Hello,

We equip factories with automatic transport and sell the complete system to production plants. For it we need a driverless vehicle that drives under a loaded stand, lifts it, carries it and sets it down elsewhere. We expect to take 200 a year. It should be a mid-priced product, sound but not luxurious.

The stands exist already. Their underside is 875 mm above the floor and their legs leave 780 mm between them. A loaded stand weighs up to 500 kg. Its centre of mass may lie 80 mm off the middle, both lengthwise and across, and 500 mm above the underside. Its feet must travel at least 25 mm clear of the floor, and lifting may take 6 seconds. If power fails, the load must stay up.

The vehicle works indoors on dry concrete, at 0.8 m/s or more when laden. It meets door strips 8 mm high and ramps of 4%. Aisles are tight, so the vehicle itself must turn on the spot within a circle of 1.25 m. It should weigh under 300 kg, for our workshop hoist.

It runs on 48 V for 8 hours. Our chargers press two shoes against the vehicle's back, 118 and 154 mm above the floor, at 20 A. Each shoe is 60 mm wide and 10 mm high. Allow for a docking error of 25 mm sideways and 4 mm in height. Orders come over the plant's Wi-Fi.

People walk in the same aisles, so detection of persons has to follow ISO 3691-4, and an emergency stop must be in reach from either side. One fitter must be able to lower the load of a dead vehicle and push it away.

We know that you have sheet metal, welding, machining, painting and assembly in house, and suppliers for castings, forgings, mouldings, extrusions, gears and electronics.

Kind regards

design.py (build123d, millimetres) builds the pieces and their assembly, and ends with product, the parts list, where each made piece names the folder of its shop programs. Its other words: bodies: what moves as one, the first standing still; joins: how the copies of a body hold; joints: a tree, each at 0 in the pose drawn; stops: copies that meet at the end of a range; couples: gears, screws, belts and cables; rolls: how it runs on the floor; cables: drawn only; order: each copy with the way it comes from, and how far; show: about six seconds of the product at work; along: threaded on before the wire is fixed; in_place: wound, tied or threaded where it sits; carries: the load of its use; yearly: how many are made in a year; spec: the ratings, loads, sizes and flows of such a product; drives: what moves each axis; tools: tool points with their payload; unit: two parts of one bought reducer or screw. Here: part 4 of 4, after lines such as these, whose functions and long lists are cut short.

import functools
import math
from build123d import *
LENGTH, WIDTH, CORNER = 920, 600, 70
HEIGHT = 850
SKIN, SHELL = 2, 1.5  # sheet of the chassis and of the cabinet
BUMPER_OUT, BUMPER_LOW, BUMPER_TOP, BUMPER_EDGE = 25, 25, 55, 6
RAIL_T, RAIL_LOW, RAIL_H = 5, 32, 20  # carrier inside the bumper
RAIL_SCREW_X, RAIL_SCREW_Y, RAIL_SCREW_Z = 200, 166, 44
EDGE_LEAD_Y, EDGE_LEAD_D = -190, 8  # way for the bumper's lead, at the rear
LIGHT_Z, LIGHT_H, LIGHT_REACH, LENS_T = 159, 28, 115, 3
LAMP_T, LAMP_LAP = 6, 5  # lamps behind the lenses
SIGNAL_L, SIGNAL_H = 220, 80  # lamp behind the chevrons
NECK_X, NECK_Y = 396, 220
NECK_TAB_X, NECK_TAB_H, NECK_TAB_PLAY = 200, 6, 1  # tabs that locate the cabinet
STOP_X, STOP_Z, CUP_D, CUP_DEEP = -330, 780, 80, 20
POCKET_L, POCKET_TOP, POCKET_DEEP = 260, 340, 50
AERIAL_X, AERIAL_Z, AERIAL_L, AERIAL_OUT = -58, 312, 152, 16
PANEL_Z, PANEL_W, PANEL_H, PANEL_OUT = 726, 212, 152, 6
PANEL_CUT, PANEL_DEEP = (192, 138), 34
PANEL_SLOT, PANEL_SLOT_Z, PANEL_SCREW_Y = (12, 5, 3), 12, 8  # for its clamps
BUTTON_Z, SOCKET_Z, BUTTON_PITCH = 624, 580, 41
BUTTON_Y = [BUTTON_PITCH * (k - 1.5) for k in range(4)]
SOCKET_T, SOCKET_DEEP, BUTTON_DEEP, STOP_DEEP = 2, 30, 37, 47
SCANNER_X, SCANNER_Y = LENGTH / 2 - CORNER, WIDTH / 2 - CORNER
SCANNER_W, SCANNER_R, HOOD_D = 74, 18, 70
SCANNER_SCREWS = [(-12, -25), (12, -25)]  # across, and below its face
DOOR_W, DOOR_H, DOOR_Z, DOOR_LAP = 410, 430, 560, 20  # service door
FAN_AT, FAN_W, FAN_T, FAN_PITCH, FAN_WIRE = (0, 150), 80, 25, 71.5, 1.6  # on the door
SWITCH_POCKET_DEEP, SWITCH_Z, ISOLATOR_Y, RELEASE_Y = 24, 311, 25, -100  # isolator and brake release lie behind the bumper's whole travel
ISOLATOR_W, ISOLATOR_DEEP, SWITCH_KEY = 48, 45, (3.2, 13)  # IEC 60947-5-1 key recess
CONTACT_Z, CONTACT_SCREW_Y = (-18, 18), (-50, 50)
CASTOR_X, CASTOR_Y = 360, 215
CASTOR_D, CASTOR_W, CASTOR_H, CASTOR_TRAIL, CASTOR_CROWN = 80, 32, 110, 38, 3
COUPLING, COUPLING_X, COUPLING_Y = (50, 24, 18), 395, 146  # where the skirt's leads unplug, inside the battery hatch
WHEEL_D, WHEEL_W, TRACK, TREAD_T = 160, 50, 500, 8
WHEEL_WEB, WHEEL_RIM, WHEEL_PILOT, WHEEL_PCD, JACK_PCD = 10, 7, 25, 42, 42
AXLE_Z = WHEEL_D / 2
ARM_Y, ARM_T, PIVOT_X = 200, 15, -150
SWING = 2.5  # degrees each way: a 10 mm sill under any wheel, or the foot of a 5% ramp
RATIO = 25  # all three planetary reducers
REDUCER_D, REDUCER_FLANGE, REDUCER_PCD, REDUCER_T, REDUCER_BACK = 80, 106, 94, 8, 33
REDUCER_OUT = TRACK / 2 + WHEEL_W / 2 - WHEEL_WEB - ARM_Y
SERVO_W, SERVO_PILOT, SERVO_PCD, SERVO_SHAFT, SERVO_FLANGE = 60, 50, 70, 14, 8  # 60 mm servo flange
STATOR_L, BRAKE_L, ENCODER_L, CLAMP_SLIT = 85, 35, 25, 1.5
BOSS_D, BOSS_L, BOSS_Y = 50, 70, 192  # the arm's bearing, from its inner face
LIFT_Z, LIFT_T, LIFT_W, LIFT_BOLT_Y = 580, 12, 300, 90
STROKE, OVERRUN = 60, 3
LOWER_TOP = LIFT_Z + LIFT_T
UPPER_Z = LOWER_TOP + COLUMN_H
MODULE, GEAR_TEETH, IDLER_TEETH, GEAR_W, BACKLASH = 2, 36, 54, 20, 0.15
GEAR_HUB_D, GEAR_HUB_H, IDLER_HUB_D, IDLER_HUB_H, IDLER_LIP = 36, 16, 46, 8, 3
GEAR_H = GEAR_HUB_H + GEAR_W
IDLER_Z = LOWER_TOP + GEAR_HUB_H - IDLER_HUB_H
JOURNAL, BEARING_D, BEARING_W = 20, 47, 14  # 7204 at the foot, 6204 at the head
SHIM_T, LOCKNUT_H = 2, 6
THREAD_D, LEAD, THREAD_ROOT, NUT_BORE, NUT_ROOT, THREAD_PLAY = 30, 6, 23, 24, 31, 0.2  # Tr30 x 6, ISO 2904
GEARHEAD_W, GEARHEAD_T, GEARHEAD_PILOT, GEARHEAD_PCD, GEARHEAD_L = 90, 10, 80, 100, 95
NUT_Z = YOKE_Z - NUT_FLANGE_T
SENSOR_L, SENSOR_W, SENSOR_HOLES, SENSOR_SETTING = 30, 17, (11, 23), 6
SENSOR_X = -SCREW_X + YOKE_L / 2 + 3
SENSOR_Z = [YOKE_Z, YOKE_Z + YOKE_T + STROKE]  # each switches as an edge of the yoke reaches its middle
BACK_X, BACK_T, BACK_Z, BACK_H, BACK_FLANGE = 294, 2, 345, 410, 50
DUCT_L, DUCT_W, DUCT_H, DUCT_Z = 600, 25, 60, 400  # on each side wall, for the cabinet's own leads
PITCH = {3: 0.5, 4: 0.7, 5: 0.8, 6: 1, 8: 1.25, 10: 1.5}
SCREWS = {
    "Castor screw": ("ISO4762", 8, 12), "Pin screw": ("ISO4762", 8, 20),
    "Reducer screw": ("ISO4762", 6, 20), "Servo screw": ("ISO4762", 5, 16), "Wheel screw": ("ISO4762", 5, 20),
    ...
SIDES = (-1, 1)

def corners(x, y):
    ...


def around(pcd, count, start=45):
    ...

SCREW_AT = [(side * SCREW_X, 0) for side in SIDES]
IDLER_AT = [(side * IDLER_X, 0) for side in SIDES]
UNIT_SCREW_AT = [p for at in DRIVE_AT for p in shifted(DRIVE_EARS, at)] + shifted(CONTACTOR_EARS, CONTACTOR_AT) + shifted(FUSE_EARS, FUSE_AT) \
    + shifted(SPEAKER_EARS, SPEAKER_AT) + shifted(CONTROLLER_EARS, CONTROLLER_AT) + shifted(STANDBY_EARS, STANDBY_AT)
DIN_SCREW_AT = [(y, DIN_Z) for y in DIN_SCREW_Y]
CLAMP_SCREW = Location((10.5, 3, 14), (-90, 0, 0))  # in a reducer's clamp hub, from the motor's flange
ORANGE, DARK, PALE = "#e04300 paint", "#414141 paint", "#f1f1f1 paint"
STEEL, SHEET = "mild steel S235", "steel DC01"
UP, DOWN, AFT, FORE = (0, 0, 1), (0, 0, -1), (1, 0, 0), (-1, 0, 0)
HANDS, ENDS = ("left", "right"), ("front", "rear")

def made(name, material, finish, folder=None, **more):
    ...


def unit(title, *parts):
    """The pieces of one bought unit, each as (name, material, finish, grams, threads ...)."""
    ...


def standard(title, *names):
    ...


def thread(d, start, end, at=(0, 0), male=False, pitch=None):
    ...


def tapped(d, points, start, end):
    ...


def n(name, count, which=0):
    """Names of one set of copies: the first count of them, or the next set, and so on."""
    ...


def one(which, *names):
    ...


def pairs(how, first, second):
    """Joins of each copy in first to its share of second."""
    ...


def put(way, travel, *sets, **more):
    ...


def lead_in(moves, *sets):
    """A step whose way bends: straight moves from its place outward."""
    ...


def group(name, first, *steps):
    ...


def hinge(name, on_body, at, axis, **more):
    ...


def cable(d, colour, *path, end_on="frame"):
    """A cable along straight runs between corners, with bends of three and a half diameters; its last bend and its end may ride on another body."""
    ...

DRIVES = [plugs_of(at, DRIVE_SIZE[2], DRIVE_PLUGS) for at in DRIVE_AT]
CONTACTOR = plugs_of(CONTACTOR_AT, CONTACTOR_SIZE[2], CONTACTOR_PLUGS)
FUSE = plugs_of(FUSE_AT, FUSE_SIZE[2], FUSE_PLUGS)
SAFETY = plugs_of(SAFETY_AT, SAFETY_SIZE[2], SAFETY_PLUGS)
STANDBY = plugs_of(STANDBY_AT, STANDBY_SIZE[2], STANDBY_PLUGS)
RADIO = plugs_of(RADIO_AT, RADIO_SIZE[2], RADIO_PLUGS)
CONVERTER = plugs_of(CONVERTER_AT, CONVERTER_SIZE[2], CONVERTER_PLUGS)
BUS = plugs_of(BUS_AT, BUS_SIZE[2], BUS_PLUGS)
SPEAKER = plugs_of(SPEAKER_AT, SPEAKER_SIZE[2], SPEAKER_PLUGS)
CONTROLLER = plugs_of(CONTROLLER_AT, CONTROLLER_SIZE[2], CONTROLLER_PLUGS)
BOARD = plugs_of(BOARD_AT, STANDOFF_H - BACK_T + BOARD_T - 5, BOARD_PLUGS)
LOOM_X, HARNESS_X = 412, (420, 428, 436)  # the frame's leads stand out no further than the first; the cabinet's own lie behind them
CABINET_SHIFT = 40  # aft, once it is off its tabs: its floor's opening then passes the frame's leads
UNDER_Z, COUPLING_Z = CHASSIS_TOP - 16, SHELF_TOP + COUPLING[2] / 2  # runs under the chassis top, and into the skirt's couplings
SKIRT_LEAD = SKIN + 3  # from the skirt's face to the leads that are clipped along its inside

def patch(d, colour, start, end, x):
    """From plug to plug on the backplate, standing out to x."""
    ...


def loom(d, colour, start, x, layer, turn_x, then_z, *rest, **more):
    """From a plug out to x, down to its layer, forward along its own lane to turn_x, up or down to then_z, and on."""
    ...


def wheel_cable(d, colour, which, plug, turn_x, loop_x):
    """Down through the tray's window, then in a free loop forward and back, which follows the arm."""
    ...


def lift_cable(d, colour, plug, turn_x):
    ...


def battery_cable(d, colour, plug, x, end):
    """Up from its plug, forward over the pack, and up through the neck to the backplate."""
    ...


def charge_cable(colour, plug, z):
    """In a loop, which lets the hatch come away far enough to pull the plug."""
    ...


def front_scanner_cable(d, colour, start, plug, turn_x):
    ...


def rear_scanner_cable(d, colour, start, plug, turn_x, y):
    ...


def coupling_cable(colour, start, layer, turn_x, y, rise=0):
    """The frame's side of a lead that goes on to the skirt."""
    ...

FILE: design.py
def skirt_cables(side):
    """From one coupling along the skirt, looped through its rear, signal and front lamps."""
    x, y, lamp_x, lamp_y = LENGTH / 2 - SKIRT_LEAD, side * (WIDTH / 2 - SKIRT_LEAD), LENGTH / 2 - LIGHT_REACH - LAMP_LAP, WIDTH / 2 - LIGHT_REACH - LAMP_LAP
    start = (COUPLING_X + COUPLING[0] / 2, side * (COUPLING_Y - 5), COUPLING_Z)
    return [cable(5, "white", start, (x - 17, *start[1:]), (x, side * (lamp_y - 20), LIGHT_Z), (x, side * lamp_y, LIGHT_Z)),
            *[cable(5, "white", (end * lamp_x, y, LIGHT_Z), (end * SIGNAL_L / 2, y, LIGHT_Z)) for end in SIDES]]


def harness(d, colour, start, lane, side, slot, turn_x, end, deep=0):
    """One of the cabinet's own leads: from its plug behind the door, through its slot in the duct on that side, and up to a control; deep if that lies on the front."""
    x, y, z = HARNESS_X[lane], side * (WIDTH / 2 - SHELL - DUCT_W / 2), DUCT_Z + 7 * slot
    return cable(d, colour, start, (x, *start[1:]), (x, start[1], z), (x, side * SCANNER_Y, z), (DUCT_L / 2 + 60, y, z), (turn_x, y, z), (turn_x, end[0], z), (turn_x, *end),
                 *[(deep - LENGTH / 2, *end)] * bool(deep))


def aerial_cable(plug, side, lane):
    """Along the cabinet's floor."""
    start, x, y, z = RADIO[plug], HARNESS_X[lane], side * (NECK_Y + 6), POCKET_TOP + 14
    at = -side * AERIAL_X
    return cable(3, "black", start, (x, *start[1:]), (x, start[1], z), (x, y, z), (DUCT_L / 2, y, AERIAL_Z), (at, y, AERIAL_Z), (at, side * (WIDTH / 2 - POCKET_DEEP - 9), AERIAL_Z))


def isolator_cable(x, y, turn_y, turn_x, end):
    """From the isolator's top across behind the frame's leads, forward between them, and up to its plug."""
    top, z = SWITCH_Z + ISOLATOR_W / 2, POCKET_TOP + 22
    return cable(7, "red", (x, y, top), (x, y, z), (x, turn_y, z), *[(turn_x, turn_y, z)] * (end[2] > z + 50), (turn_x, *end[1:]), end)


STOP_END = (WIDTH / 2 - CUP_DEEP - STOP_DEEP + 10, STOP_Z - 19)  # y and z of the stop buttons' terminals
EDGE_X, EDGE_Y = LENGTH / 2 - 16, -COUPLING_Y - 6  # where the safety edge's lead leaves the left coupling
SERVO = "servo motor 60 mm, 48 V 400 W, 1.27 N m at 3000 rpm, with 24 V spring brake and 17 bit absolute encoder"
STOP = "low emergency stop button 22 mm with yellow collar, 30 mm head, twist release, 2 NC"
SUN_THREAD = {"male": False, "d": 4, "pitch": PITCH[4], "from": [CLAMP_SCREW.position.X, -CLAMP_SLIT / 2, CLAMP_SCREW.position.Z], "to": [CLAMP_SCREW.position.X, -11, CLAMP_SCREW.position.Z]}
BUTTON = "panel push button 22 mm with coloured lens, flush, 5 A, lit 24 V"
POWER_BUTTON = "panel push button 22 mm with coloured lens, flush, latching, 2 NO, 5 A, lit 24 V"
BUTTON_CAPS, BUTTON_BODIES = one(0, "Power button", "Reset button", "Start button", "Pause button"), ["Power button body-1", *n("Button body", 3)]
BUTTON_THREADS = thread(22, -0.5, -16, male=True, pitch=1), thread(22, 0, 3, pitch=1)
SHELVES = n("Front shelf", 2) + n("Castor shelf", 2)
BACKPLATE_NUTS = n("Backplate nut", len(UNIT_SCREW_AT + DIN_SCREW_AT))


def drive_unit(k):
    """Order for one arm with its wheel and front castor: built on the bench, and slid onto the pivot pin from its side."""
    out, inward, hand = (0, SIDES[k], 0), (0, -SIDES[k], 0), HANDS[k]
    bushes = n("Pivot bush", 2, k)
    return [
        group(f"{hand} wheel", one(k, "Wheel hub"), {"put": one(k, "Wheel tread"), "in_place": "poured"}),  # moulded in place
        group(f"{hand} drive", one(k, "Suspension arm"), put(out, 40, one(k, "Pivot boss")), put(DOWN, 20, one(k, "Castor pad")), put(inward, 40, bushes[0]), put(out, 40, bushes[1]),
              put(DOWN, 30, one(k, "Castor plate", "Castor fork", "Castor wheel")), put(DOWN, 110, n("Castor screw", 4, k)),
              put(inward, 90, one(k, "Wheel reducer case", "Wheel reducer output", "Wheel reducer sun")), put(inward, 60, n("Reducer screw", 8, k)),
              put(inward, 50, one(k, "Servo stator", "Servo rotor", "Servo brake", "Servo encoder")), put(inward, 160, n("Servo screw", 4, k)), put(UP, 50, one(k, "Clamp hub screw")),
              put(out, 70, f"@{hand} wheel"), put(out, 30, n("Wheel screw", 8, k))),
        put(out, 320, f"@{hand} drive"), put(out, 20, one(k, "Pin cap")), put(out, 30, one(k, "Pin screw")),
    ]


def foot_bearing(k, which):
    return one(2 * k + which, "Foot bearing inner ring", "Foot bearing outer ring")


def screw_unit(k):
    """Order for one lift screw with its gear and foot bearings, and for its idler and yoke. The second nut is turned in its slots until both yokes gauge level, and then clamped."""
    end = ENDS[k]
    return [
        group(f"{end} screw", one(k, "Lift screw"),
              put(AFT, 20, one(k, "Key")), put(DOWN, 90, one(k, "Drive gear")), put(DOWN, 50, one(k, "Shim ring")), put(DOWN, 70, one(k, "Bearing cap")),
              put(DOWN, 50, foot_bearing(k, 1)), put(DOWN, 40, foot_bearing(k, 0)), put(DOWN, 60, one(k, "Bearing housing")), put(DOWN, 20, one(k, "Bearing lock nut"))),
        put(UP, 60, f"@{end} screw"), put(DOWN, 40, n("Housing screw", 4, k)),
        group(f"{end} idler", one(k, "Idler gear"),
              *[put(UP, 40, one(2 * k + b, "Idler bearing inner ring", "Idler bearing outer ring")) for b in range(2)], put(UP, 20, one(k, "Idler circlip"))),
        put(UP, 200, f"@{end} idler"), put(UP, 30, one(k, "Stud circlip")),
        put(UP, 140, one(k, "Lift nut"), lead=LEAD, at=[*SCREW_AT[k], NUT_Z]),
        group(f"{end} yoke", one(k, "Yoke"), put(UP, 20, n("Lift dowel", 2, 4 + k)), put(UP, 20, n("Upright", 2, k)), put(DOWN, 40, n("Upright screw", 4, k)),
              put(UP, 20, n("Lift stop nut", 2, k)), put(UP, 40, n("Lift stop screw", 2, k))),
        put(UP, 140, f"@{end} yoke"), put(UP, 40, n("Yoke washer", 4, k)), put(UP, 40, n("Yoke screw", 4, k)),
    ]


def flank_fittings(k):
    """Order for what one side of the cabinet carries."""
    out = (0, SIDES[k], 0)
    from_above = [(0, -200 * SIDES[k], 0), (0, 0, 600)]  # through the deck's opening
    return [
        put(out, 40, one(k, "Stop collar")), put(out, 60, one(k, "Stop body", "Stop head")), lead_in(from_above, one(k, "Stop nut")), lead_in(from_above, one(k, "Stop contacts")),
        put(out, 70, one(k, "Aerial")), lead_in(from_above, one(k, "Aerial nut")), lead_in(from_above, one(k, "Cable duct")),
    ]


def each_side(travel, name, count, outside=True):
    """One step for the left set of copies and one for the right."""
    return [put((0, side if outside else -side, 0), travel, n(name, count, k)) for k, side in enumerate(SIDES)]


product = {
    "name": "Latent jacking AGV, 500 kg",
    "yearly": 200,
    "pieces": {
        **made("Base plate", STEEL, DARK), **made("Long rib", STEEL, DARK), **made("Cross rib", STEEL, DARK), **made("End rib", STEEL, DARK),
        **made("Front shelf", STEEL, DARK), **made("Castor shelf", STEEL, DARK), **made("Cover pillar", STEEL, DARK), **made("Battery tray", STEEL, DARK),
        **made("Battery stop", STEEL, "zinc steel"), **made("Scanner bracket", STEEL, "zinc steel"),
        **made("Suspension arm", STEEL, DARK), **made("Castor pad", STEEL, DARK), **made("Pivot boss", STEEL, DARK),
        **made("Pivot pin", "structural steel S355", DARK), **made("Pin cap", STEEL, "zinc steel"), **made("Wheel hub", STEEL, "blackened steel"),
        **made("Wheel tread", "TPU", "#d9822b plastic"),  # 92 Shore A, moulded onto the hub and keyed into its rim
        **made("Tower post", STEEL, DARK), **made("Tower long rail", STEEL, DARK), **made("Tower cross rail", STEEL, DARK), **made("Tower foot", STEEL, DARK), **made("Tower pad", STEEL, DARK),
        **made("Loom tray", "galvanised steel DX51D", "zinc steel"),
        **made("Lower lift plate", STEEL, "blackened steel"), **made("Upper lift plate", STEEL, "blackened steel"),
        **made("Lift spacer", STEEL, "blackened steel", "lift_column"), **made("Upright", STEEL, "blackened steel", "lift_column"),
        **made("Bearing housing", "steel C45", "blackened steel"), **made("Bearing cap", "steel C45", "blackened steel"),
        **made("Lift screw", "steel C45", "steel"), **made("Lift nut", "phosphor bronze", "bronze"), **made("Yoke", STEEL, "blackened steel"),
        **made("Drive gear", "steel C45", "blackened steel"), **made("Idler gear", "steel C45", "blackened steel"), **made("Idler stud", "steel C45", "blackened steel"),
        **made("Pinion cap", STEEL, "zinc steel"), **made("Guide shaft", "hardened shaft steel", "steel"), **made("Sensor bracket", STEEL, "zinc steel"),
        **made("Deck plate", STEEL, DARK), **made("Deck long rib", STEEL, DARK), **made("Deck cross rib", STEEL, DARK), **made("Deck apron", SHEET, DARK),
        **made("Upright seat", STEEL, DARK), **made("Guide boss", STEEL, DARK), **made("Deck pad", "rubber NBR", "#464646 rubber"),
        **made("Chassis skirt", SHEET, ORANGE), **made("Skirt lug", STEEL, ORANGE), **made("Chassis top", SHEET, ORANGE), **made("Chassis lip", SHEET, ORANGE),
        **made("Neck flange", SHEET, DARK), **made("Neck wall", SHEET, DARK),
        **made("Side guard", SHEET, DARK), **made("Bumper rail", "aluminium 5052-H32", "aluminium"),
        **made("Corner lens", "acrylic", "#11f070 plastic"), **made("Chevron lens", "acrylic", "#141414 plastic"),
        **made("Battery hatch", SHEET, ORANGE), **made("Charging block", "phenolic laminate", "black plastic"),
        **made("Charging contact", "copper", "copper"), **made("Contact post", "copper", "copper"),
        **made("Backplate", "galvanised steel DX51D", "zinc steel"), **made("IO board", "FR4", "green"),
        **made("Cabinet shell", SHEET, ORANGE), **made("Cabinet rim", SHEET, ORANGE), **made("Cabinet floor", SHEET, ORANGE), **made("Cabinet hanger", STEEL, ORANGE),
        **made("Stop cup wall", STEEL, ORANGE), **made("Stop cup floor", SHEET, ORANGE), **made("Aerial pocket", SHEET, ORANGE), **made("Switch pocket", SHEET, ORANGE),
        **made("Port ring", SHEET, PALE), **made("Service ring", SHEET, PALE), **made("Port pane", "acrylic", "#414141 plastic"), **made("Service door", SHEET, ORANGE),

        **{use: {"bought": f"{kind} M{d}x{length}"} for use, (kind, d, length) in SCREWS.items()},
        "Socket screw": {"bought": "{} M{}x{}".format(*SCREWS["Socket screw"]), "finish": "blackened steel"},
        **standard("ISO2338 6x16", "Lift dowel"), **standard("ISO7089 M6", "Yoke washer"), **standard("ISO4032 M10", "Lift stop nut"),
        **standard("ISO4032 M3", "Socket nut", "Sensor nut"), **standard("ISO4032 M4", "Fan nut"), **standard("ISO4032 M5", "Contact nut"),
        **standard("CLINCH M5", "Cabinet nut", "Skirt nut", "Top nut"), **standard("CLINCH M4", "Backplate nut"), **standard("STANDOFF M3x8", "Standoff"),
        **unit("blind rivet nut M5, flat head, sheet 0.5-3, steel", ("Rivet nut", "zinc steel", "zinc steel", 2, thread(5, -6.5, -12))),
        **unit("large washer ISO7093 M6, 18 x 1.6, zinc steel", ("Hanger washer", "mild steel", "zinc steel", 2.8)),
        **unit("heavy washer DIN 7349 M6, 17 x 3, zinc steel", ("Skirt washer", "mild steel", "zinc steel", 4.6)),
        **unit("spring lock washer M5, DIN 127 B, 5.1 x 9.2 x 1.2", ("Contact washer", "spring steel", "zinc steel", 0.4)),  # pressed flat, without its split
        **unit("sealed inline connector, 8 poles, keyed, with fixing hole", ("Skirt coupling", "PA6", "grey plastic", 30)),
        **unit("slotted cable duct 25 x 60, PVC, self-adhesive, cut to length", ("Cable duct", "PVC", "grey plastic", 200)),
        **unit("insulated cable lug for an M5 stud and 6 mm2", ("Ring terminal", "copper, tinned", "tin", 1.6)),
        **unit("rubber sleeve grommet for an 8 mm hole, 7 long", ("Grommet", "rubber", "black rubber", 0.5)),
        **unit("edge trim with steel core for 1.5 mm sheet, cut to length", ("Edge trim", "rubber", "black rubber", 25)),
        **unit("EPDM foam tape 20 x 6, self-adhesive, cut to length", ("Battery cushion", "EPDM foam", "black rubber", 4)),
        **unit("end clamp for a 35 mm rail, 6 wide", ("End clamp", "PA6", "grey plastic", 7)),
        **unit("wire finger guard, 80 mm", ("Fan guard", "steel", "chrome", 17)),
        **standard("BEARING 6002", "Idler bearing inner ring", "Idler bearing outer ring"), **standard("BEARING 6204", "Head bearing inner ring", "Head bearing outer ring"),
        **unit("angular contact ball bearing 7204 B, 20 x 47 x 14", ("Foot bearing inner ring", "bearing steel", "steel", 40), ("Foot bearing outer ring", "bearing steel", "steel", 70)),
        **unit("bearing lock nut KM4, M20 x 1, self-locking", ("Bearing lock nut", "steel", "steel", 19, thread(JOURNAL, 0, -LOCKNUT_H, pitch=1))),
        **unit("shim ring 20 x 28 x 2, steel, DIN 988", ("Shim ring", "steel", "steel", 4.7)),
        **unit("parallel key DIN6885 A 6 x 6 x 28, steel C45", ("Key", "steel C45", "steel", 7.5)),
        **unit("shaft circlip DIN 471 20 x 1.2, groove 19 x 1.3", ("Head circlip", "spring steel", "blackened steel", 1.3)),
        **unit("shaft circlip DIN 471 15 x 1, groove 14.3 x 1.1", ("Stud circlip", "spring steel", "blackened steel", 0.7)),
        **unit("bore circlip DIN 472 32 x 1.2, groove 33.7 x 1.3", ("Idler circlip", "spring steel", "blackened steel", 2.2)),
        **unit("large washer ISO7093 M8, 24 x 2, zinc steel", ("Stud washer", "mild steel", "zinc steel", 6)),
        **unit("weld stud M4 x 12, ISO 13918 PT, steel 4.8, copper plated", *[(name, STEEL, "copper", 1, thread(4, 2, 12, male=True)) for name in ("Guard stud", "Port stud")]),
        **unit("serrated flange nut M4, class 8, zinc plated", *[(name, "steel", "zinc steel", 1.5, thread(4, 0, 4.6)) for name in ("Guard nut", "Port nut")]),
        **unit("flanged sintered bush 30 x 38 x 30, flange 46 x 4", ("Pivot bush", "sintered bronze", "bronze", 98)),
        **unit("linear ball bush 25 x 40 x 112, long, flanged, 1560 N", ("Ball bush", "bearing steel", "steel", 540)),
        **unit("plain linear bush 25 x 40 x 112, long, flanged, two graphite bronze liners, 29 MPa", ("Guide bush", "graphite bronze in steel", "steel", 640)),
        **unit("rubber bump stop 30 x 20 with M8 stud", ("Buffer", "rubber", "black rubber", 32, thread(8, 0, -10, male=True))),
        **unit("heavy swivel castor, top plate 100 x 85, 80 x 32 crowned polyurethane on steel, 38 trail, 300 kg",
               ("Castor plate", "steel", "zinc steel", 410), ("Castor fork", "steel", "zinc steel", 450), ("Castor wheel", "polyurethane on steel", "#d9822b plastic", 520)),
        **unit(SERVO, ("Servo stator", "aluminium", "black paint", 850), ("Servo rotor", "steel", "steel", 400), ("Servo brake", "steel", "black paint", 500), ("Servo encoder", "PBT", "black plastic", 110)),
        **unit("planetary wheel reducer 80 mm, 25:1, two stages, sealed, 110 N m, 3.5 kN on its output bearings",
               ("Wheel reducer case", "steel", "steel", 1500, *tapped(5, around(SERVO_PCD, 4), -REDUCER_BACK, 12 - REDUCER_BACK)),
               ("Wheel reducer output", "steel", "blackened steel", 900, *tapped(5, around(WHEEL_PCD, 8, 22.5), REDUCER_OUT, REDUCER_OUT - 13)), ("Wheel reducer sun", "steel", "steel", 150, SUN_THREAD)),
        **unit("planetary gearbox 90 mm, 25:1, two stages, sealed, 110 N m",
               ("Gearhead case", "steel", "steel", 1800, *tapped(5, around(SERVO_PCD, 4), -GEARHEAD_L, 12 - GEARHEAD_L)),
               ("Gearhead output", "steel", "steel", 900, thread(6, LIFT_T + GEAR_H - 1, LIFT_T + GEAR_H - 17)), ("Gearhead sun", "steel", "steel", 150, SUN_THREAD)),
        **unit("battery pack LiFePO4 48 V 30 Ah, steel case with handle and mounting ears, 80 A fuse, protection, thermistors, CAN and switched charge port", ("Battery", "steel", "#2b4f8c paint", 18000)),
        **unit("safety laser scanner 270 degrees, 24 V 4 W, two OSSD outputs, eight field sets chosen by safe inputs, Ethernet",
               ("Scanner base", "aluminium", "#303436 paint", 260, *[{**thread(4, 0, 0), "from": [SCANNER_W / 2, *at], "to": [SCANNER_W / 2 - 9, *at]} for at in SCANNER_SCREWS]),
               ("Scanner hood", "PC", "#d2671a plastic", 90)),
        **unit("safety edge 25 x 30, EPDM, 8k2, made to length", ("Safety edge", "rubber EPDM", "#414141 rubber", 1500)),
        **unit("LED strip lamp 24 V 2 W, flexible, self-adhesive", ("Corner lamp", "PVC", "white plastic", 45)),
        **unit("LED panel lamp 220 x 80, 24 V 3 W, self-adhesive", ("Signal lamp", "PC", "black plastic", 120)),
        **unit("inductive proximity switch 17 x 17, 5 mm, 24 V PNP", ("Limit switch", "PBT", "yellow plastic", 30)),
        **unit("servo drive 48 V, 15 A, 45 A peak, CANopen, 24 V logic and brake supply, safe torque off, safe speed output, brake output with release input", ("Servo drive", "aluminium", "black paint", 450)),
        **unit("contactor 48 V 100 A DC with precharge, coil 24 V 4 W", ("Contactor", "PBT", "black plastic", 350)),
        **unit("two-way fuse holder with a 40 A slow and a 10 A fuse, 80 V DC", ("Fuse holder", "PBT", "black plastic", 90)),
        **unit("programmable safety controller 24 V 6 W, PL d, with speed and position monitoring of three axes, delayed outputs, Ethernet, DIN rail clip",
               ("Safety controller", "PA6", "yellow plastic", 420)),
        **unit("DC standby supply 24 V 3 A with 1.3 Ah LiFePO4 battery, protection and thermistor", ("Standby supply", "aluminium", "grey paint", 480)),
        **unit("Wi-Fi client with eight-port Ethernet switch, 24 V 8 W, DIN rail clip", ("Radio", "aluminium", "grey paint", 450)),
        **unit("DC-DC converter 48 V to 24 V 240 W, remote on/off input with 30 s off-delay, DIN rail clip", ("Converter", "aluminium", "aluminium", 600)),
        **unit("two-pole distribution block 100 A, DIN rail clip", ("Bus block", "PA6", "grey plastic", 200)),
        **unit("navigation controller with inertial sensor, 24 V 18 W, CAN, Ethernet, USB", ("Controller", "aluminium", "#3a5f8a paint", 700)),
        **unit("voice annunciator with speaker, 24 V 5 W", ("Speaker", "ABS", "black plastic", 130)),
        **unit("DIN rail 35 x 7.5, EN 60715", ("DIN rail", "steel", "zinc steel", 95)),
        **unit("axial fan 80 x 80 x 25, 24 V 2.4 W, 64 m3/h", ("Fan", "PBT", "black plastic", 75)),
        **unit("touch panel 7 inch, 24 V 6 W, Ethernet, with clamps",
               ("Touch panel", "ABS", "#484848 plastic", 550), ("Touch screen", "glass", "#0a30ff plastic", 40), ("Panel clamp", "steel", "zinc steel", 11, thread(4, 4 - PANEL_SLOT_Z, -4 - PANEL_SLOT_Z, (0, PANEL_SCREW_Y)))),
        **unit(POWER_BUTTON, ("Power button body", "stainless steel", "stainless steel", 28, BUTTON_THREADS[0]), ("Power button nut", "brass", "nickel", 4, BUTTON_THREADS[1]),
               ("Power button", "PC", "#6f9cf0 plastic", 3)),
        **unit(BUTTON, ("Button body", "stainless steel", "stainless steel", 28, BUTTON_THREADS[0]), ("Button nut", "brass", "nickel", 4, BUTTON_THREADS[1]),
               *[(f"{name} button", "PC", f"{colour} plastic", 3) for name, colour in (("Reset", "#a080e8"), ("Start", "#a8e078"), ("Pause", "#f0b090"))]),
        **unit("D-size panel feed-through socket, USB or RJ45", ("Service socket", "zinc", "#3c3c3c paint", 22), ("Socket insert", "steel", "nickel", 3)),
        **unit(STOP, ("Stop collar", "PA6", "#e8e830 plastic", 2), ("Stop body", "PA6", "white plastic", 14, thread(22, -0.5, -14, male=True, pitch=1.5)), ("Stop head", "PA6", "#f04a28 plastic", 9),
               ("Stop nut", "PA6", "grey plastic", 4, thread(22, 0, 6, pitch=1.5)), ("Stop contacts", "PA6", "grey plastic", 28)),
        **unit("battery isolator switch 48 V 100 A, 22 mm hole", ("Isolator body", "PA6", "black plastic", 150, thread(22, 6, 0, male=True, pitch=1.5)),
               ("Isolator knob", "PA6", "red plastic", 25, thread(22, 0, 6, pitch=1.5))),
        **unit("rotary on/off switch for a 22 mm hole, low handle, 24 V 10 A", ("Brake release knob", "PA6", "black plastic", 16, thread(22, -0.5, -14, male=True, pitch=1.5)),
               ("Brake release nut", "PA6", "grey plastic", 4, thread(22, 0, 6, pitch=1.5)), ("Brake release contacts", "PA6", "grey plastic", 22)),
        **unit("Wi-Fi aerial 2.4 and 5 GHz, swivel, with SMA bulkhead socket",
               ("Aerial", "ABS", "#505050 plastic", 28, thread(6, 0, -9, male=True, pitch=0.75)), ("Aerial nut", "brass", "brass", 0.7, thread(6, 0, 2, pitch=0.75))),
    },
    "bodies": {
        "frame": ["Base plate-1"],
        **{f"{hand} arm": one(k, "Suspension arm", "Pivot boss", "Castor pad", "Castor plate", "Wheel reducer case", "Servo stator", "Servo brake", "Servo encoder")
           + n("Pivot bush", 2, k) + n("Castor screw", 4, k) + n("Reducer screw", 8, k) + n("Servo screw", 4, k) for k, hand in enumerate(HANDS)},
        **{f"{hand} wheel": one(k, "Wheel reducer output", "Wheel hub", "Wheel tread") + n("Wheel screw", 8, k) for k, hand in enumerate(HANDS)},
        **{f"{hand} rotor": one(k, "Servo rotor", "Wheel reducer sun", "Clamp hub screw") for k, hand in enumerate(HANDS)},
        **{f"swivel {k + 1}": one(k, "Castor fork") for k in range(4)},
        **{f"castor {k + 1}": one(k, "Castor wheel") for k in range(4)},
        "lift": one(0, "Deck plate", "Deck apron", "Deck pad") + n("Deck long rib", 2) + n("Deck cross rib", 2) + n("Deck screw", 8)
        + n("Upright seat", 4) + n("Guide boss", 4) + n("Guide shaft", 4) + n("Guide screw", 4) + n("Lift nut", 2)
        + n("Yoke", 2) + n("Yoke washer", 8) + n("Yoke screw", 8) + n("Upright", 4) + n("Upright screw", 8) + n("Lift dowel", 4, 2) + n("Lift stop screw", 4) + n("Lift stop nut", 4),
        **{f"{end} screw": one(k, "Lift screw", "Drive gear", "Key", "Shim ring", "Bearing lock nut", "Head bearing inner ring", "Head circlip") + n("Foot bearing inner ring", 2, k) for k, end in enumerate(ENDS)},
        **{f"{end} idler": one(k, "Idler gear", "Idler circlip") + n("Idler bearing outer ring", 2, k) for k, end in enumerate(ENDS)},
        "pinion": ["Gearhead output-1", "Drive gear-3", "Key-3", "Pinion cap-1", "Pinion screw-1"],
        "lift rotor": ["Servo rotor-3", "Gearhead sun-1", "Clamp hub screw-3"],
    },
    "joins": [
        # frame, arms and tower; their welds are MIG fillets
        *pairs("weld", n("Long rib", 2) + n("Cross rib", 2) + n("End rib", 2), ["Base plate-1"]), *pairs("weld", n("Long rib", 2), ["Pivot pin-1"]),
        *pairs("weld", SHELVES, n("Long rib", 2) * 2), *pairs("weld", SHELVES, n("Cross rib", 2)), *pairs("weld", SHELVES, n("End rib", 2)), *pairs("weld", n("Cover pillar", 4), SHELVES),
        *pairs("weld", one(1, "Cross rib", "End rib") + n("Long rib", 2), ["Battery tray-1"]), ["Battery cushion-1", "Battery tray-1", "glue"],
        *pairs("weld", n("Pivot boss", 2), n("Suspension arm", 2)), *pairs("weld", n("Castor pad", 2), n("Suspension arm", 2)),
        *pairs("weld", n("Tower post", 4), n("Tower foot", 4)), *pairs("weld", n("Tower post", 4), n("Tower pad", 2)), *pairs("weld", n("Tower post", 4), n("Tower long rail", 2) * 2),
        *pairs("weld", n("Tower post", 4), n("Tower cross rail", 2)), *pairs("weld", n("Tower post", 4), n("Tower cross rail", 2, 1)), *pairs("weld", n("Tower pad", 2), n("Tower cross rail", 2, 1)),
        *pairs("crimp", n("Rivet nut", 4), n("Tower cross rail", 2)), *pairs("crimp", n("Rivet nut", 4, 1), n("Tower post", 2, 1)),
        *pairs("crimp", n("Rivet nut", 4, 2), ["Tower post-1", "Tower post-4"]),
        # deck, skins and their fittings; welds are TIG, ground flush outside, and studs go on by capacitor discharge
        *pairs("weld", n("Deck long rib", 2) + n("Deck cross rib", 2) + n("Upright seat", 4) + n("Guide boss", 4) + ["Deck apron-1"], ["Deck plate-1"]),
        ["Deck pad-1", "Deck plate-1", "rests"],
        ["Chassis lip-1", "Chassis top-1", "weld"], *pairs("weld", n("Skirt lug", 8), ["Chassis skirt-1"]), *pairs("weld", n("Neck wall", 2), ["Neck flange-1"]),
        *pairs("weld", ["Cabinet rim-1", "Cabinet floor-1", "Switch pocket-1"] + n("Stop cup wall", 2) + n("Aerial pocket", 2), ["Cabinet shell-1"]),
        *pairs("weld", n("Cabinet hanger", 4), ["Cabinet rim-1"]), *pairs("weld", n("Stop cup floor", 2), n("Stop cup wall", 2)),
        *pairs("weld", n("Guard stud", 6), n("Side guard", 2)), *pairs("weld", n("Port stud", 4), ["Port ring-1"]), *pairs("glue", n("Port pane", 2), ["Port ring-1", "Service ring-1"]),
        *pairs("glue", n("Corner lamp", 4) + n("Signal lamp", 2), ["Chassis skirt-1"]), *pairs("glue", n("Corner lens", 4), n("Corner lamp", 4)), *pairs("glue", n("Chevron lens", 6), n("Signal lamp", 2)),
        *pairs("glue", n("Bumper rail", 2), ["Safety edge-1"]), ["Grommet-1", "Chassis skirt-1", "press"], *pairs("glue", n("Cable duct", 2), ["Cabinet shell-1"]), *pairs("press", n("Top nut", 4), ["Chassis top-1"]),
        *pairs("press", n("Cabinet nut", 10), ["Cabinet shell-1"]), *pairs("press", n("Skirt nut", 12), ["Chassis skirt-1"]), *pairs("press", n("Standoff", 6) + BACKPLATE_NUTS, ["Backplate-1"]),
        *pairs("clamp", one(0, "Safety controller", "Radio", "Converter", "Bus block") + n("End clamp", 2), ["DIN rail-1"]),
        ["Touch screen-1", "Touch panel-1", "glue"], *pairs("press", n("Socket insert", 4), n("Service socket", 4)),
        *pairs("press", BUTTON_CAPS, BUTTON_BODIES),
        # drive units and lift
        *pairs("overmould", n("Wheel tread", 2), n("Wheel hub", 2)), *pairs("press", n("Pivot bush", 4), n("Pivot boss", 2)),
        *pairs("clamp", n("Wheel reducer sun", 2) + ["Gearhead sun-1"], n("Servo rotor", 3)),
        *pairs("press", n("Lift dowel", 12), n("Lift spacer", 4) * 2 + n("Upright", 4)),  # m6 in H7, drawn size on size
        *pairs("press", n("Idler stud", 2), ["Lower lift plate-1"]),

        *pairs("press", n("Idler bearing outer ring", 4), n("Idler gear", 2)), *pairs("press", n("Idler bearing inner ring", 4), n("Idler stud", 2)),
        *pairs("press", n("Foot bearing inner ring", 4), n("Lift screw", 2)), *pairs("press", n("Head bearing inner ring", 2), n("Lift screw", 2)),
        *pairs("press", n("Key", 3), n("Lift screw", 2) + ["Gearhead output-1"]),
        *pairs("snap", n("Head circlip", 2), n("Lift screw", 2)), *pairs("snap", n("Stud circlip", 2), n("Idler stud", 2)), *pairs("snap", n("Idler circlip", 2), n("Idler gear", 2)),
    ],
    "joints": [
        *[hinge(f"{hand} arm", "frame", (PIVOT_X, side * (BOSS_Y + BOSS_L / 2), AXLE_Z), (0, -1, 0), range=[-SWING, SWING]) for hand, side in zip(HANDS, SIDES)],  # they follow the floor
        *[hinge(f"{hand} {part}", f"{hand} arm", (0, side * y, AXLE_Z), (0, -1, 0)) for part, y in (("wheel", TRACK / 2), ("rotor", ARM_Y - REDUCER_BACK)) for hand, side in zip(HANDS, SIDES)],
        *[hinge(f"swivel {k + 1}", f"{HANDS[k]} arm" if x < 0 else "frame", (x, y, CASTOR_H - 10), UP) for k, (x, y) in enumerate(corners(CASTOR_X, CASTOR_Y))],
        *[hinge(f"castor {k + 1}", f"swivel {k + 1}", (x + CASTOR_TRAIL, y, CASTOR_D / 2), (0, -1, 0)) for k, (x, y) in enumerate(corners(CASTOR_X, CASTOR_Y))],
        {"name": "lift", "type": "slide", "on": "frame", "moves": "lift", "at": [0, 0, UPPER_Z], "axis": list(UP), "range": [-OVERRUN, STROKE + OVERRUN]},  # switched at 0 and STROKE
        *[hinge(f"{end} screw", "frame", (*at, LOWER_TOP), UP) for end, at in zip(ENDS, SCREW_AT)],
        *[hinge(f"{end} idler", "frame", (*at, IDLER_Z + IDLER_HUB_H), UP) for end, at in zip(ENDS, IDLER_AT)],
        hinge("pinion", "frame", (0, 0, LIFT_Z), UP), hinge("lift rotor", "frame", (0, 0, LIFT_Z - GEARHEAD_L), UP),
    ],
    "stops": [
        *[{"joint": f"{hand} arm", "at": at, "between": [f"Suspension arm-{k + 1}", buffer]} for k, hand in enumerate(HANDS) for at, buffer in zip((SWING, -SWING), n("Buffer", 2, k))],
        {"joint": "lift", "at": -OVERRUN, "between": ["Deck long rib-1", "Lift stop screw-5"]},
        {"joint": "lift", "at": STROKE + OVERRUN, "between": ["Lift stop screw-1", "Upper lift plate-1"]},
    ],
    "couples": [
        *[{"follows": f"{hand} rotor", "drive": f"{hand} wheel", "ratio": RATIO, "between": one(k, "Wheel reducer sun", "Wheel reducer output"), "unit": True} for k, hand in enumerate(HANDS)],
        *[{"follows": f"{end} screw", "drive": "lift", "ratio": -360 / LEAD, "between": one(k, "Lift screw", "Lift nut")} for k, end in enumerate(ENDS)],
        *[{"follows": f"{end} idler", "drive": f"{end} screw", "ratio": -GEAR_TEETH / IDLER_TEETH, "between": one(k, "Idler gear", "Drive gear")} for k, end in enumerate(ENDS)],
        {"follows": "pinion", "drive": "front idler", "ratio": -IDLER_TEETH / GEAR_TEETH, "between": ["Drive gear-3", "Idler gear-1"]},
        {"follows": "lift rotor", "drive": "pinion", "ratio": RATIO, "between": ["Gearhead sun-1", "Gearhead output-1"], "unit": True},
    ],
    "rolls": {"along": list(FORE), "wheels": [[f"{hand} wheel", f"Wheel tread-{k + 1}"] for k, hand in enumerate(HANDS)] + [[f"castor {k + 1}", f"Castor wheel-{k + 1}"] for k in range(4)]},
    "drives": [
        *[{"joint": f"{hand} wheel", "by": one(k, "Servo stator", "Servo rotor"), "rated": 29, "peak": 80, "speed": 720, "brake": True} for k, hand in enumerate(HANDS)],
        {"joint": "lift", "by": ["Servo stator-3", "Servo rotor-3"], "rated": 10000, "peak": 20000, "speed": 12, "brake": True},  # screws at 35%; the drive limits the peak
    ],
    "tools": [{"on": "Deck pad-1", "at": [0, 0, HEIGHT], "payload_kg": 500}],
    "carries": [{"on": ["Deck plate-1"], "newtons": 4905}],
    # Rails
    #   48 V, 25 A, 65 A for 2 s: battery > 40 A slow fuse > isolator > precharged contactor > bus block > three drives (10 mm2, then 2 x 4 mm2); back by the bus block.
    #   48 V, 20 A: charging contacts > the battery's switched charge port (6 mm2).
    #   24 V, 10 A: the contactor's live terminal > 10 A fuse > converter > safety controller, radio, controller, I/O board, touch panel and standby supply.
    #   24 V, 3 A: standby supply > the drives' logic, encoders and brakes (3 x 7 W); these stay alive, and keep their counts, when the contactor is open.
    #   5 V, 0.1 A: the I/O board's regulator.
    # Loads
    #   Each servo's windings and 24 V brake: its drive, by the orange cable. Its encoder: the same drive, by the green one.
    #   Scanners, stop buttons, safety edge, reset button, contactor coil and the drives' safe torque off: the safety controller.
    #   Scanners' data, safety controller, touch panel, two service sockets and the controller: the radio's Ethernet switch. The other two sockets: the controller's USB.
    #   Drives, battery and I/O board: the controller's CAN lines.
    #   Buttons with their lamps, limit switches, corner and signal lamps, fan and speaker: the I/O board.
    # Fields and stops
    #   The safety controller reads both wheels' speed and the lift's height from the drives, and picks each scanner's field set by the select lines in its system cable:
    #   long ahead at 1 m/s, short at 0.3 m/s, round for a turn on the spot, cut out for the rack's legs while the deck is up, and, at the controller's request
    #   and only under 0.1 m/s with the deck down, narrow to enter a rack or to back onto the charger; the safety edge's 12 mm of travel covers that stop, which takes 5 mm at 1 m/s2.
    #   With the deck up it would take 12.5 mm, so the fields are not narrowed then.
    #   With the deck up it holds speed x turn rate to 0.5 m/s2, and braking and speeding up to 0.4 m/s2, which keeps all six wheels down under a tall rack 80 mm off centre,
    #   on a 4% slope too. A stop from 1 m/s then takes 1.25 m, and the long field allows for it. After a stop at a door strip the vehicle backs off for a run-up.
    #   A field that is entered ramps the motors down, at 1 m/s2 if empty; torque goes off and the brakes close at rest, the contactor stays in, and the vehicle goes on by itself
    #   2 s after the field clears. A stop button or the edge does the same, then opens the contactor and waits for the reset button. The brakes stop it only if a ramp fails.
    # By hand
    #   The latching power button switches the converter; its second contact tells the I/O board, so that the controller shuts down within the off-delay.
    #   The brake release switch opens all three brakes from the standby battery, with torque off, even if the pack is flat or a stop is held:
    #   the vehicle can then be pushed, and the lift wound down with a hexagon key through the service port.
    # The cables are tied to the tray's slots and to each other every 80 mm; no ties are drawn
    "cables": [
        # on the frame
        battery_cable(7, "red", "plus", 356, FUSE["in"]), battery_cable(7, "black", "minus", 380, BUS["minus"]), battery_cable(4, "violet", "can", 368, DRIVES[2]["can out"]),
        patch(7, "red", CONTACTOR["out"], BUS["plus"], 392), charge_cable("red", "charge +", CONTACT_Z[1]), charge_cable("black", "charge -", CONTACT_Z[0]),
        *[patch(8, "black", BUS[f"drive {k + 1}"], drive["supply"], x) for k, (drive, x) in enumerate(zip(DRIVES, (392, 382, 372)))],
        patch(4, "red", CONTACTOR["tap"], FUSE["tap in"], 372), patch(4, "red", FUSE["tap out"], CONVERTER["plus"], 404), patch(4, "black", BUS["converter"], CONVERTER["minus"], 398),
        *[patch(4, "grey", CONVERTER[name], load["supply"], x) for name, load, x in (
            ("safety", SAFETY, 392), ("radio", RADIO, 381), ("controller", CONTROLLER, 386), ("board", BOARD, 381), ("standby", STANDBY, 405))],
        *[wheel_cable(8, "orange", k, "motor", 0, -130) for k in range(2)], *[wheel_cable(6, "green", k, "encoder", 25, -90) for k in range(2)],
        lift_cable(8, "orange", "motor", 130), lift_cable(6, "green", "encoder", 85),
        patch(4, "violet", CONTROLLER["drives"], DRIVES[0]["can in"], 398), patch(4, "violet", CONTROLLER["board"], BOARD["can"], 366), patch(4, "grey", STANDBY["drives"], DRIVES[0]["24 V in"], 377),
        *[patch(4, colour, a[f"{line} out"], b[f"{line} in"], 358) for line, colour in (("can", "violet"), ("stop", "yellow"), ("24 V", "grey")) for a, b in zip(DRIVES, DRIVES[1:])],
        *[patch(4, "yellow", SAFETY[name], drive["speed"], x) for name, drive, x in zip(("left speed", "lift height", "right speed"), DRIVES, (381, 381, 387))],
        patch(4, "yellow", SAFETY["drives"], DRIVES[0]["stop in"], 386), patch(4, "yellow", SAFETY["coil"], CONTACTOR["coil"], 400), patch(4, "yellow", SAFETY["monitor"], BOARD["monitor"], 400),
        patch(4, "blue", SAFETY["network"], RADIO["safety"], 381), patch(5, "blue", RADIO["controller"], CONTROLLER["network"], 386),
        front_scanner_cable(6, "yellow", SAFETY["front scanner"], "system", -315), rear_scanner_cable(6, "yellow", SAFETY["rear scanner"], "system", 328, 148),
        front_scanner_cable(5, "blue", RADIO["front scan"], "data", -305), rear_scanner_cable(5, "blue", RADIO["rear scan"], "data", 340, 131),
        *[loom(4, "grey", BOARD[name], 406, 1, SENSOR_X + SENSOR_L + 22, z, (SENSOR_X + SENSOR_L + 22, 0, z), (SENSOR_X + SENSOR_L, 0, z)) for name, z in zip(("lowered", "raised"), SENSOR_Z)],
        *[coupling_cable("white", BOARD[name], 2, x, -y) for name, x, y in (("front left", 322, 138), ("left signal", 316, 143), ("rear left", 310, 148))],
        *[coupling_cable("white", BOARD[name], 0, x, y) for name, x, y in (("front right", 318, 138), ("right signal", 318, 143), ("rear right", 318, 155))],
        coupling_cable("yellow", SAFETY["edge"], 1, 335, EDGE_Y - 2), patch(3, "black", BOARD["speaker"], SPEAKER["in"], 350),
        # on the skirt, which unplugs at its two couplings
        *skirt_cables(-1), *skirt_cables(1),
        cable(4, "yellow", (COUPLING_X + COUPLING[0] / 2, EDGE_Y, COUPLING_Z), (EDGE_X, EDGE_Y, COUPLING_Z), (EDGE_X, EDGE_LEAD_Y, 80), (EDGE_X, EDGE_LEAD_Y, RAIL_SCREW_Z), (LENGTH / 2 + RAIL_T, EDGE_LEAD_Y, RAIL_SCREW_Z)),
        # in the cabinet: laid on the bench, and plugged into the backplate's units through the door
        harness(5, "yellow", SAFETY["near stop"], 0, -1, 3, STOP_X, (-STOP_END[0], STOP_END[1])),
        cable(5, "yellow", SAFETY["far stop"], (HARNESS_X[2], *SAFETY["far stop"][1:]), (HARNESS_X[2], 190, SAFETY["far stop"][2]), (-STOP_X, STOP_END[0], 690), (-STOP_X, *STOP_END)),
        harness(4, "yellow", SAFETY["reset"], 0, -1, 2, -350, (-BUTTON_Y[1], BUTTON_Z + 5), BUTTON_DEEP), harness(4, "grey", CONVERTER["remote"], 0, 1, -2, -350, (-BUTTON_Y[0], BUTTON_Z + 5), BUTTON_DEEP),
        harness(5, "blue", RADIO["panel"], 0, -1, 1, -360, (-80, PANEL_Z - 40), PANEL_DEEP), harness(5, "grey", CONVERTER["panel"], 0, 1, -3, -360, (80, PANEL_Z - 40), PANEL_DEEP),
        *[harness(5, colour, start, lane, -1, -k, -400, (y, SOCKET_Z), SOCKET_DEEP) for k, ((colour, start, lane), y) in enumerate(zip(
            (("blue", RADIO["service 1"], 0), ("blue", RADIO["service 2"], 0), ("black", CONTROLLER["usb 2"], 1), ("black", CONTROLLER["usb 1"], 1)), BUTTON_Y))],
        *[harness(4, "grey", BOARD[f"button {k + 1}"], 1, 1, k - 1, -370 - 6 * k, (-y, BUTTON_Z), BUTTON_DEEP) for k, y in enumerate(BUTTON_Y)],
        aerial_cable("left aerial", -1, 2), aerial_cable("right aerial", 1, 2),
        isolator_cable(428, ISOLATOR_Y - 12, 174, 376, FUSE["out"]), isolator_cable(421, ISOLATOR_Y + 12, 151, 378, CONTACTOR["in"]),
        cable(4, "grey", (395, RELEASE_Y - 5, SWITCH_Z + 19), (395, RELEASE_Y - 5, BACK_Z + 5), (395, *STANDBY["release"][1:]), STANDBY["release"]),
        cable(3, "black", BOARD["fan"], (380, *BOARD["fan"][1:]), (380, 8, 650), (410, 0, 650), (410, 0, DOOR_Z + FAN_AT[1]), (LENGTH / 2 - FAN_T + 1, 0, DOOR_Z + FAN_AT[1])),
    ],
    "order": [
        # frame
        {"put": ["Base plate-1"]}, put(UP, 20, n("Cross rib", 2), n("End rib", 2)), put(UP, 90, n("Long rib", 2)), put((0, -1, 0), 420, "Pivot pin-1"),
        put(UP, 140, "Battery tray-1"), put(UP, 20, SHELVES), put(UP, 20, n("Cover pillar", 4)), put(AFT, 20, "Battery cushion-1"), put(UP, 20, n("Buffer", 4), n("Skirt coupling", 2)),
        put(UP, 30, n("Coupling screw", 2)), *[put(DOWN, 110, one(k, "Castor plate", "Castor fork", "Castor wheel")) for k in (2, 3)], put(DOWN, 110, n("Castor screw", 8, 1)),
        *drive_unit(0), *drive_unit(1),
        # tower
        *[group(f"{end} portal", one(2 * k, "Tower post"), put((0, 1, 0), 20, f"Tower cross rail-{k + 1}", f"Tower cross rail-{k + 3}"), put((0, 1, 0), 20, one(2 * k + 1, "Tower post")),
                put(DOWN, 20, n("Tower foot", 2, k)), put(UP, 20, one(k, "Tower pad"))) for k, end in enumerate(ENDS)],
        group("tower", "@front portal", put(AFT, 20, n("Tower long rail", 2)), put(AFT, 20, "@rear portal"), put(UP, 20, n("Rivet nut", 4)),
              *[put((0, side, 0), 20, n("Rivet nut", 2, 2 + k), n("Rivet nut", 2, 4 + k)) for k, side in enumerate(SIDES)]),
        put(UP, 160, "@tower"), *[lead_in([(0, 0, 130), (0, 160 * y, 0)], n("Tower screw", 2, k)) for k, (x, y) in enumerate(corners(1, 1))],
        put(UP, 70, n("Scanner bracket", 2)), *each_side(30, "Scanner bracket screw", 2),
        *[step for k, (out, inward) in enumerate(((FORE, AFT), (AFT, FORE))) for step in (put(out, 40, one(k, "Scanner base", "Scanner hood")), put(inward, 20, n("Scanner screw", 2, k)))],
        group("tray", "Loom tray-1", {"put": ["Edge trim-1"], "in_place": "wound"}), put(AFT, 600, "@tray"), put(UP, 20, n("Loom tray screw", 4)),
        # lift
        group("upper plate", "Upper lift plate-1", put(UP, 120, n("Guide bush", 4)), put(UP, 20, n("Ball bush screw", 16, 1)),
              put(UP, 20, n("Lift stop nut", 4, 1)), put(UP, 40, n("Lift stop screw", 4, 1)),
              group("switches", "Sensor bracket-1", put((0, -1, 0), 20, n("Limit switch", 2)), put((0, -1, 0), 30, n("Sensor screw", 4)), put((0, 1, 0), 10, n("Sensor nut", 4))),
              put(DOWN, 20, "@switches"), put(DOWN, 20, n("Sensor bracket screw", 2))),
        group("lift unit", "Lower lift plate-1", put(UP, 120, n("Ball bush", 4)), put(UP, 20, n("Ball bush screw", 16)),
              put(UP, 30, n("Idler stud", 2)), put(DOWN, 10, n("Stud washer", 2)), put(DOWN, 20, n("Stud screw", 2)),
              put(DOWN, 60, one(0, "Gearhead case", "Gearhead output", "Gearhead sun")), put(DOWN, 100, n("Gearhead screw", 4)),
              put(DOWN, 50, one(2, "Servo stator", "Servo rotor", "Servo brake", "Servo encoder")), put(DOWN, 160, n("Servo screw", 4, 2)), put(AFT, 50, "Clamp hub screw-3"),
              put(AFT, 20, "Key-3"), put(UP, 50, "Drive gear-3"), put(UP, 10, "Pinion cap-1"), put(UP, 20, "Pinion screw-1"),
              *screw_unit(0), *screw_unit(1),
              put(UP, 30, n("Lift dowel", 4)), put(UP, 30, n("Lift spacer", 4)), put(DOWN, 40, n("Spacer screw", 8)), put(UP, 30, n("Lift dowel", 4, 1)),
              put(UP, 200, "@upper plate"), put(UP, 40, n("Spacer screw", 8, 1)),
              *[put(UP, 30, one(k, "Head bearing inner ring", "Head bearing outer ring")) for k in range(2)], put(UP, 20, n("Head circlip", 2))),
        put(UP, 260, "@lift unit"), put(UP, 30, n("Lift plate screw", 4)),
        # chassis top and neck
        group("chassis top", "Chassis top-1", put(DOWN, 20, "Chassis lip-1", n("Top nut", 4))), put(UP, 640, "@chassis top"),
        group("neck", "Neck flange-1", put(UP, 20, "Neck wall-1"), put(UP, 70, "Neck wall-2")), put(UP, 640, "@neck"), put(UP, 30, n("Neck screw", 4), n("Top screw", 4)),
        # electrics
        group("backplate", "Backplate-1", put(FORE, 20, n("Standoff", 6), BACKPLATE_NUTS), put(AFT, 20, "DIN rail-1"), put(AFT, 20, n("DIN rail screw", 3)),
              *[put((0, -1, 0), 320, name) for name in ["End clamp-2", *one(0, "Bus block", "Converter", "Radio", "Safety controller", "End clamp")]],
              put(AFT, 20, n("Servo drive", 3), one(0, "Contactor", "Fuse holder", "Standby supply", "Speaker", "Controller", "IO board")), put(AFT, 80, n("Unit screw", len(UNIT_SCREW_AT)), n("Board screw", 6))),
        put(AFT, 70, "@backplate"), *each_side(20, "Backplate screw", 2),
        # cabinet
        *[group(f"{hand} cup", one(k, "Stop cup wall"), put((0, -side, 0), 10, one(k, "Stop cup floor"))) for k, (hand, side) in enumerate(zip(HANDS, SIDES))],
        group("rim", "Cabinet rim-1", put(DOWN, 20, n("Cabinet hanger", 4))),
        group("left port", "Port ring-1", put((0, 1, 0), 20, n("Port stud", 4)), put((0, 1, 0), 20, "Port pane-1")),
        group("cabinet", "Cabinet shell-1", put((0, 1, 0), 30, "@left cup"), put((0, -1, 0), 30, "@right cup"), *each_side(30, "Aerial pocket", 1, False), put(FORE, 30, "Switch pocket-1"),
              put(DOWN, 20, "Cabinet floor-1"), put(UP, 100, "@rim"), put(FORE, 10, n("Cabinet nut", 6)), put((0, -1, 0), 10, n("Cabinet nut", 10)[6:]), *flank_fittings(0), *flank_fittings(1),
              put((0, -1, 0), 30, "@left port"), put((0, 1, 0), 20, n("Port nut", 4)),
              put(FORE, 50, "Touch panel-1", "Touch screen-1"),
              *[lead_in([(0, 0, 8 * side), (130, 0, 0), (0, 0, 250)], n("Panel clamp", 2, k)) for k, side in enumerate((1, -1))], lead_in([(130, 0, 0), (0, 0, 250)], n("Panel screw", 4)),
              *[put(FORE, 50, body, cap) for body, cap in zip(BUTTON_BODIES, BUTTON_CAPS)], put(AFT, 50, "Power button nut-1", n("Button nut", 3)),
              *[put(FORE, 40, one(k, "Service socket", "Socket insert")) for k in range(4)], put(FORE, 20, n("Socket screw", 8)), put(AFT, 40, n("Socket nut", 8)),
              lead_in([(-120, 0, 0), (0, 0, -100)], "Isolator body-1"), put(AFT, 30, "Isolator knob-1"), put(AFT, 40, "Brake release knob-1"),
              *[lead_in([(-120, 0, 0), (0, 0, -100)], name) for name in one(0, "Brake release nut", "Brake release contacts")]),
        lead_in([(0, 0, 2 * NECK_TAB_H), (CABINET_SHIFT, 0, 0), (0, 0, 580)], "@cabinet"), put(UP, 100, n("Hanger washer", 4)), put(UP, 100, n("Hanger screw", 4)),
        # deck; its sockets and the uprights' seats are machined in one set-up after welding
        group("deck", "Deck plate-1", put(DOWN, 20, n("Deck cross rib", 2)), put(DOWN, 50, n("Deck long rib", 2)), put(DOWN, 80, "Deck apron-1"),
              put(DOWN, 80, n("Upright seat", 4), n("Guide boss", 4)), put(DOWN, 80, n("Guide shaft", 4)), put(UP, 30, n("Guide screw", 4))),
        put(UP, 440, "@deck"), put(UP, 30, n("Deck screw", 8)), put(UP, 20, "Deck pad-1"),
        # last, and first off for service: skirt with lamps and bumper, battery and hatch, service port, door
        *[group(f"{hand} guard", one(k, "Side guard"), put((0, -side, 0), 20, n("Guard stud", 3, k))) for k, (hand, side) in enumerate(zip(HANDS, SIDES))],
        group("skirt", "Chassis skirt-1", put(DOWN, 20, n("Skirt lug", 8)),
              *each_side(10, "Skirt nut", 2, False), put(AFT, 10, n("Skirt nut", 2, 2)), put(FORE, 10, n("Skirt nut", 6, 1)),
              put((0, -1, 0), 20, "@left guard"), put((0, 1, 0), 20, "@right guard"), *each_side(20, "Guard nut", 3, False),
              *each_side(20, "Signal lamp", 1, False), *each_side(10, "Chevron lens", 3),
              *[step for k, (x, y) in enumerate(corners(1, 1)) for step in (put((-x, -y, 0), 30, one(k, "Corner lamp")), put((x, y, 0), 30, one(k, "Corner lens")))],
              put(AFT, 480, "Bumper rail-1"), put(FORE, 480, "Bumper rail-2"), *each_side(30, "Rail screw", 2), put(FORE, 30, n("Rail screw", 2, 2)), put(AFT, 30, n("Rail screw", 2, 3)),
              put(FORE, 20, "Grommet-1"), {"put": ["Safety edge-1"], "in_place": "wound"}),
        put(DOWN, 230, "@skirt"), put(DOWN, 20, n("Skirt washer", 8)), put(DOWN, 20, n("Skirt screw", 8)),
        put(AFT, 420, "Battery-1"), put(AFT, 50, "Battery stop-1"), put(AFT, 50, n("Retainer screw", 4)),
        group("hatch", "Charging block-1", put(AFT, 10, n("Charging contact", 2)), put(FORE, 20, n("Contact post", 4)), put(AFT, 30, n("Contact screw", 4)),
              put(FORE, 30, "Battery hatch-1"), put(FORE, 20, n("Charging block screw", 4)), put(FORE, 20, n("Ring terminal", 2)), put(FORE, 20, n("Contact washer", 4)), put(FORE, 20, n("Contact nut", 4))),
        put(AFT, 40, "@hatch"), put(AFT, 20, n("Hatch screw", 4)),
        group("right port", "Service ring-1", put((0, -1, 0), 20, "Port pane-2")), put((0, 1, 0), 30, "@right port"), put((0, 1, 0), 20, n("Port screw", 4)),
        group("door", "Service door-1", put(FORE, 20, "Fan-1"), put(FORE, 20, "Fan guard-1"), put(AFT, 50, n("Fan screw", 4)), put(FORE, 20, n("Fan nut", 4))),
        put(AFT, 50, "@door"), put(AFT, 20, n("Door screw", 6)),
    ],
    "show": [
        {"move": {"roll": 400}, "seconds": 1.5}, {"move": {"lift": STROKE}, "seconds": 2}, {"light": True, "seconds": 0.5},
        {"move": {"roll": 0}, "seconds": 1.5}, {"move": {"lift": 0}, "seconds": 2},
    ],
    "spec": {
        "size": [LENGTH + 2 * BUMPER_OUT, WIDTH + 2 * BUMPER_OUT, HEIGHT],
        "grams": 220000,
        "volts": 48, "run_hours": 8,
    },
}
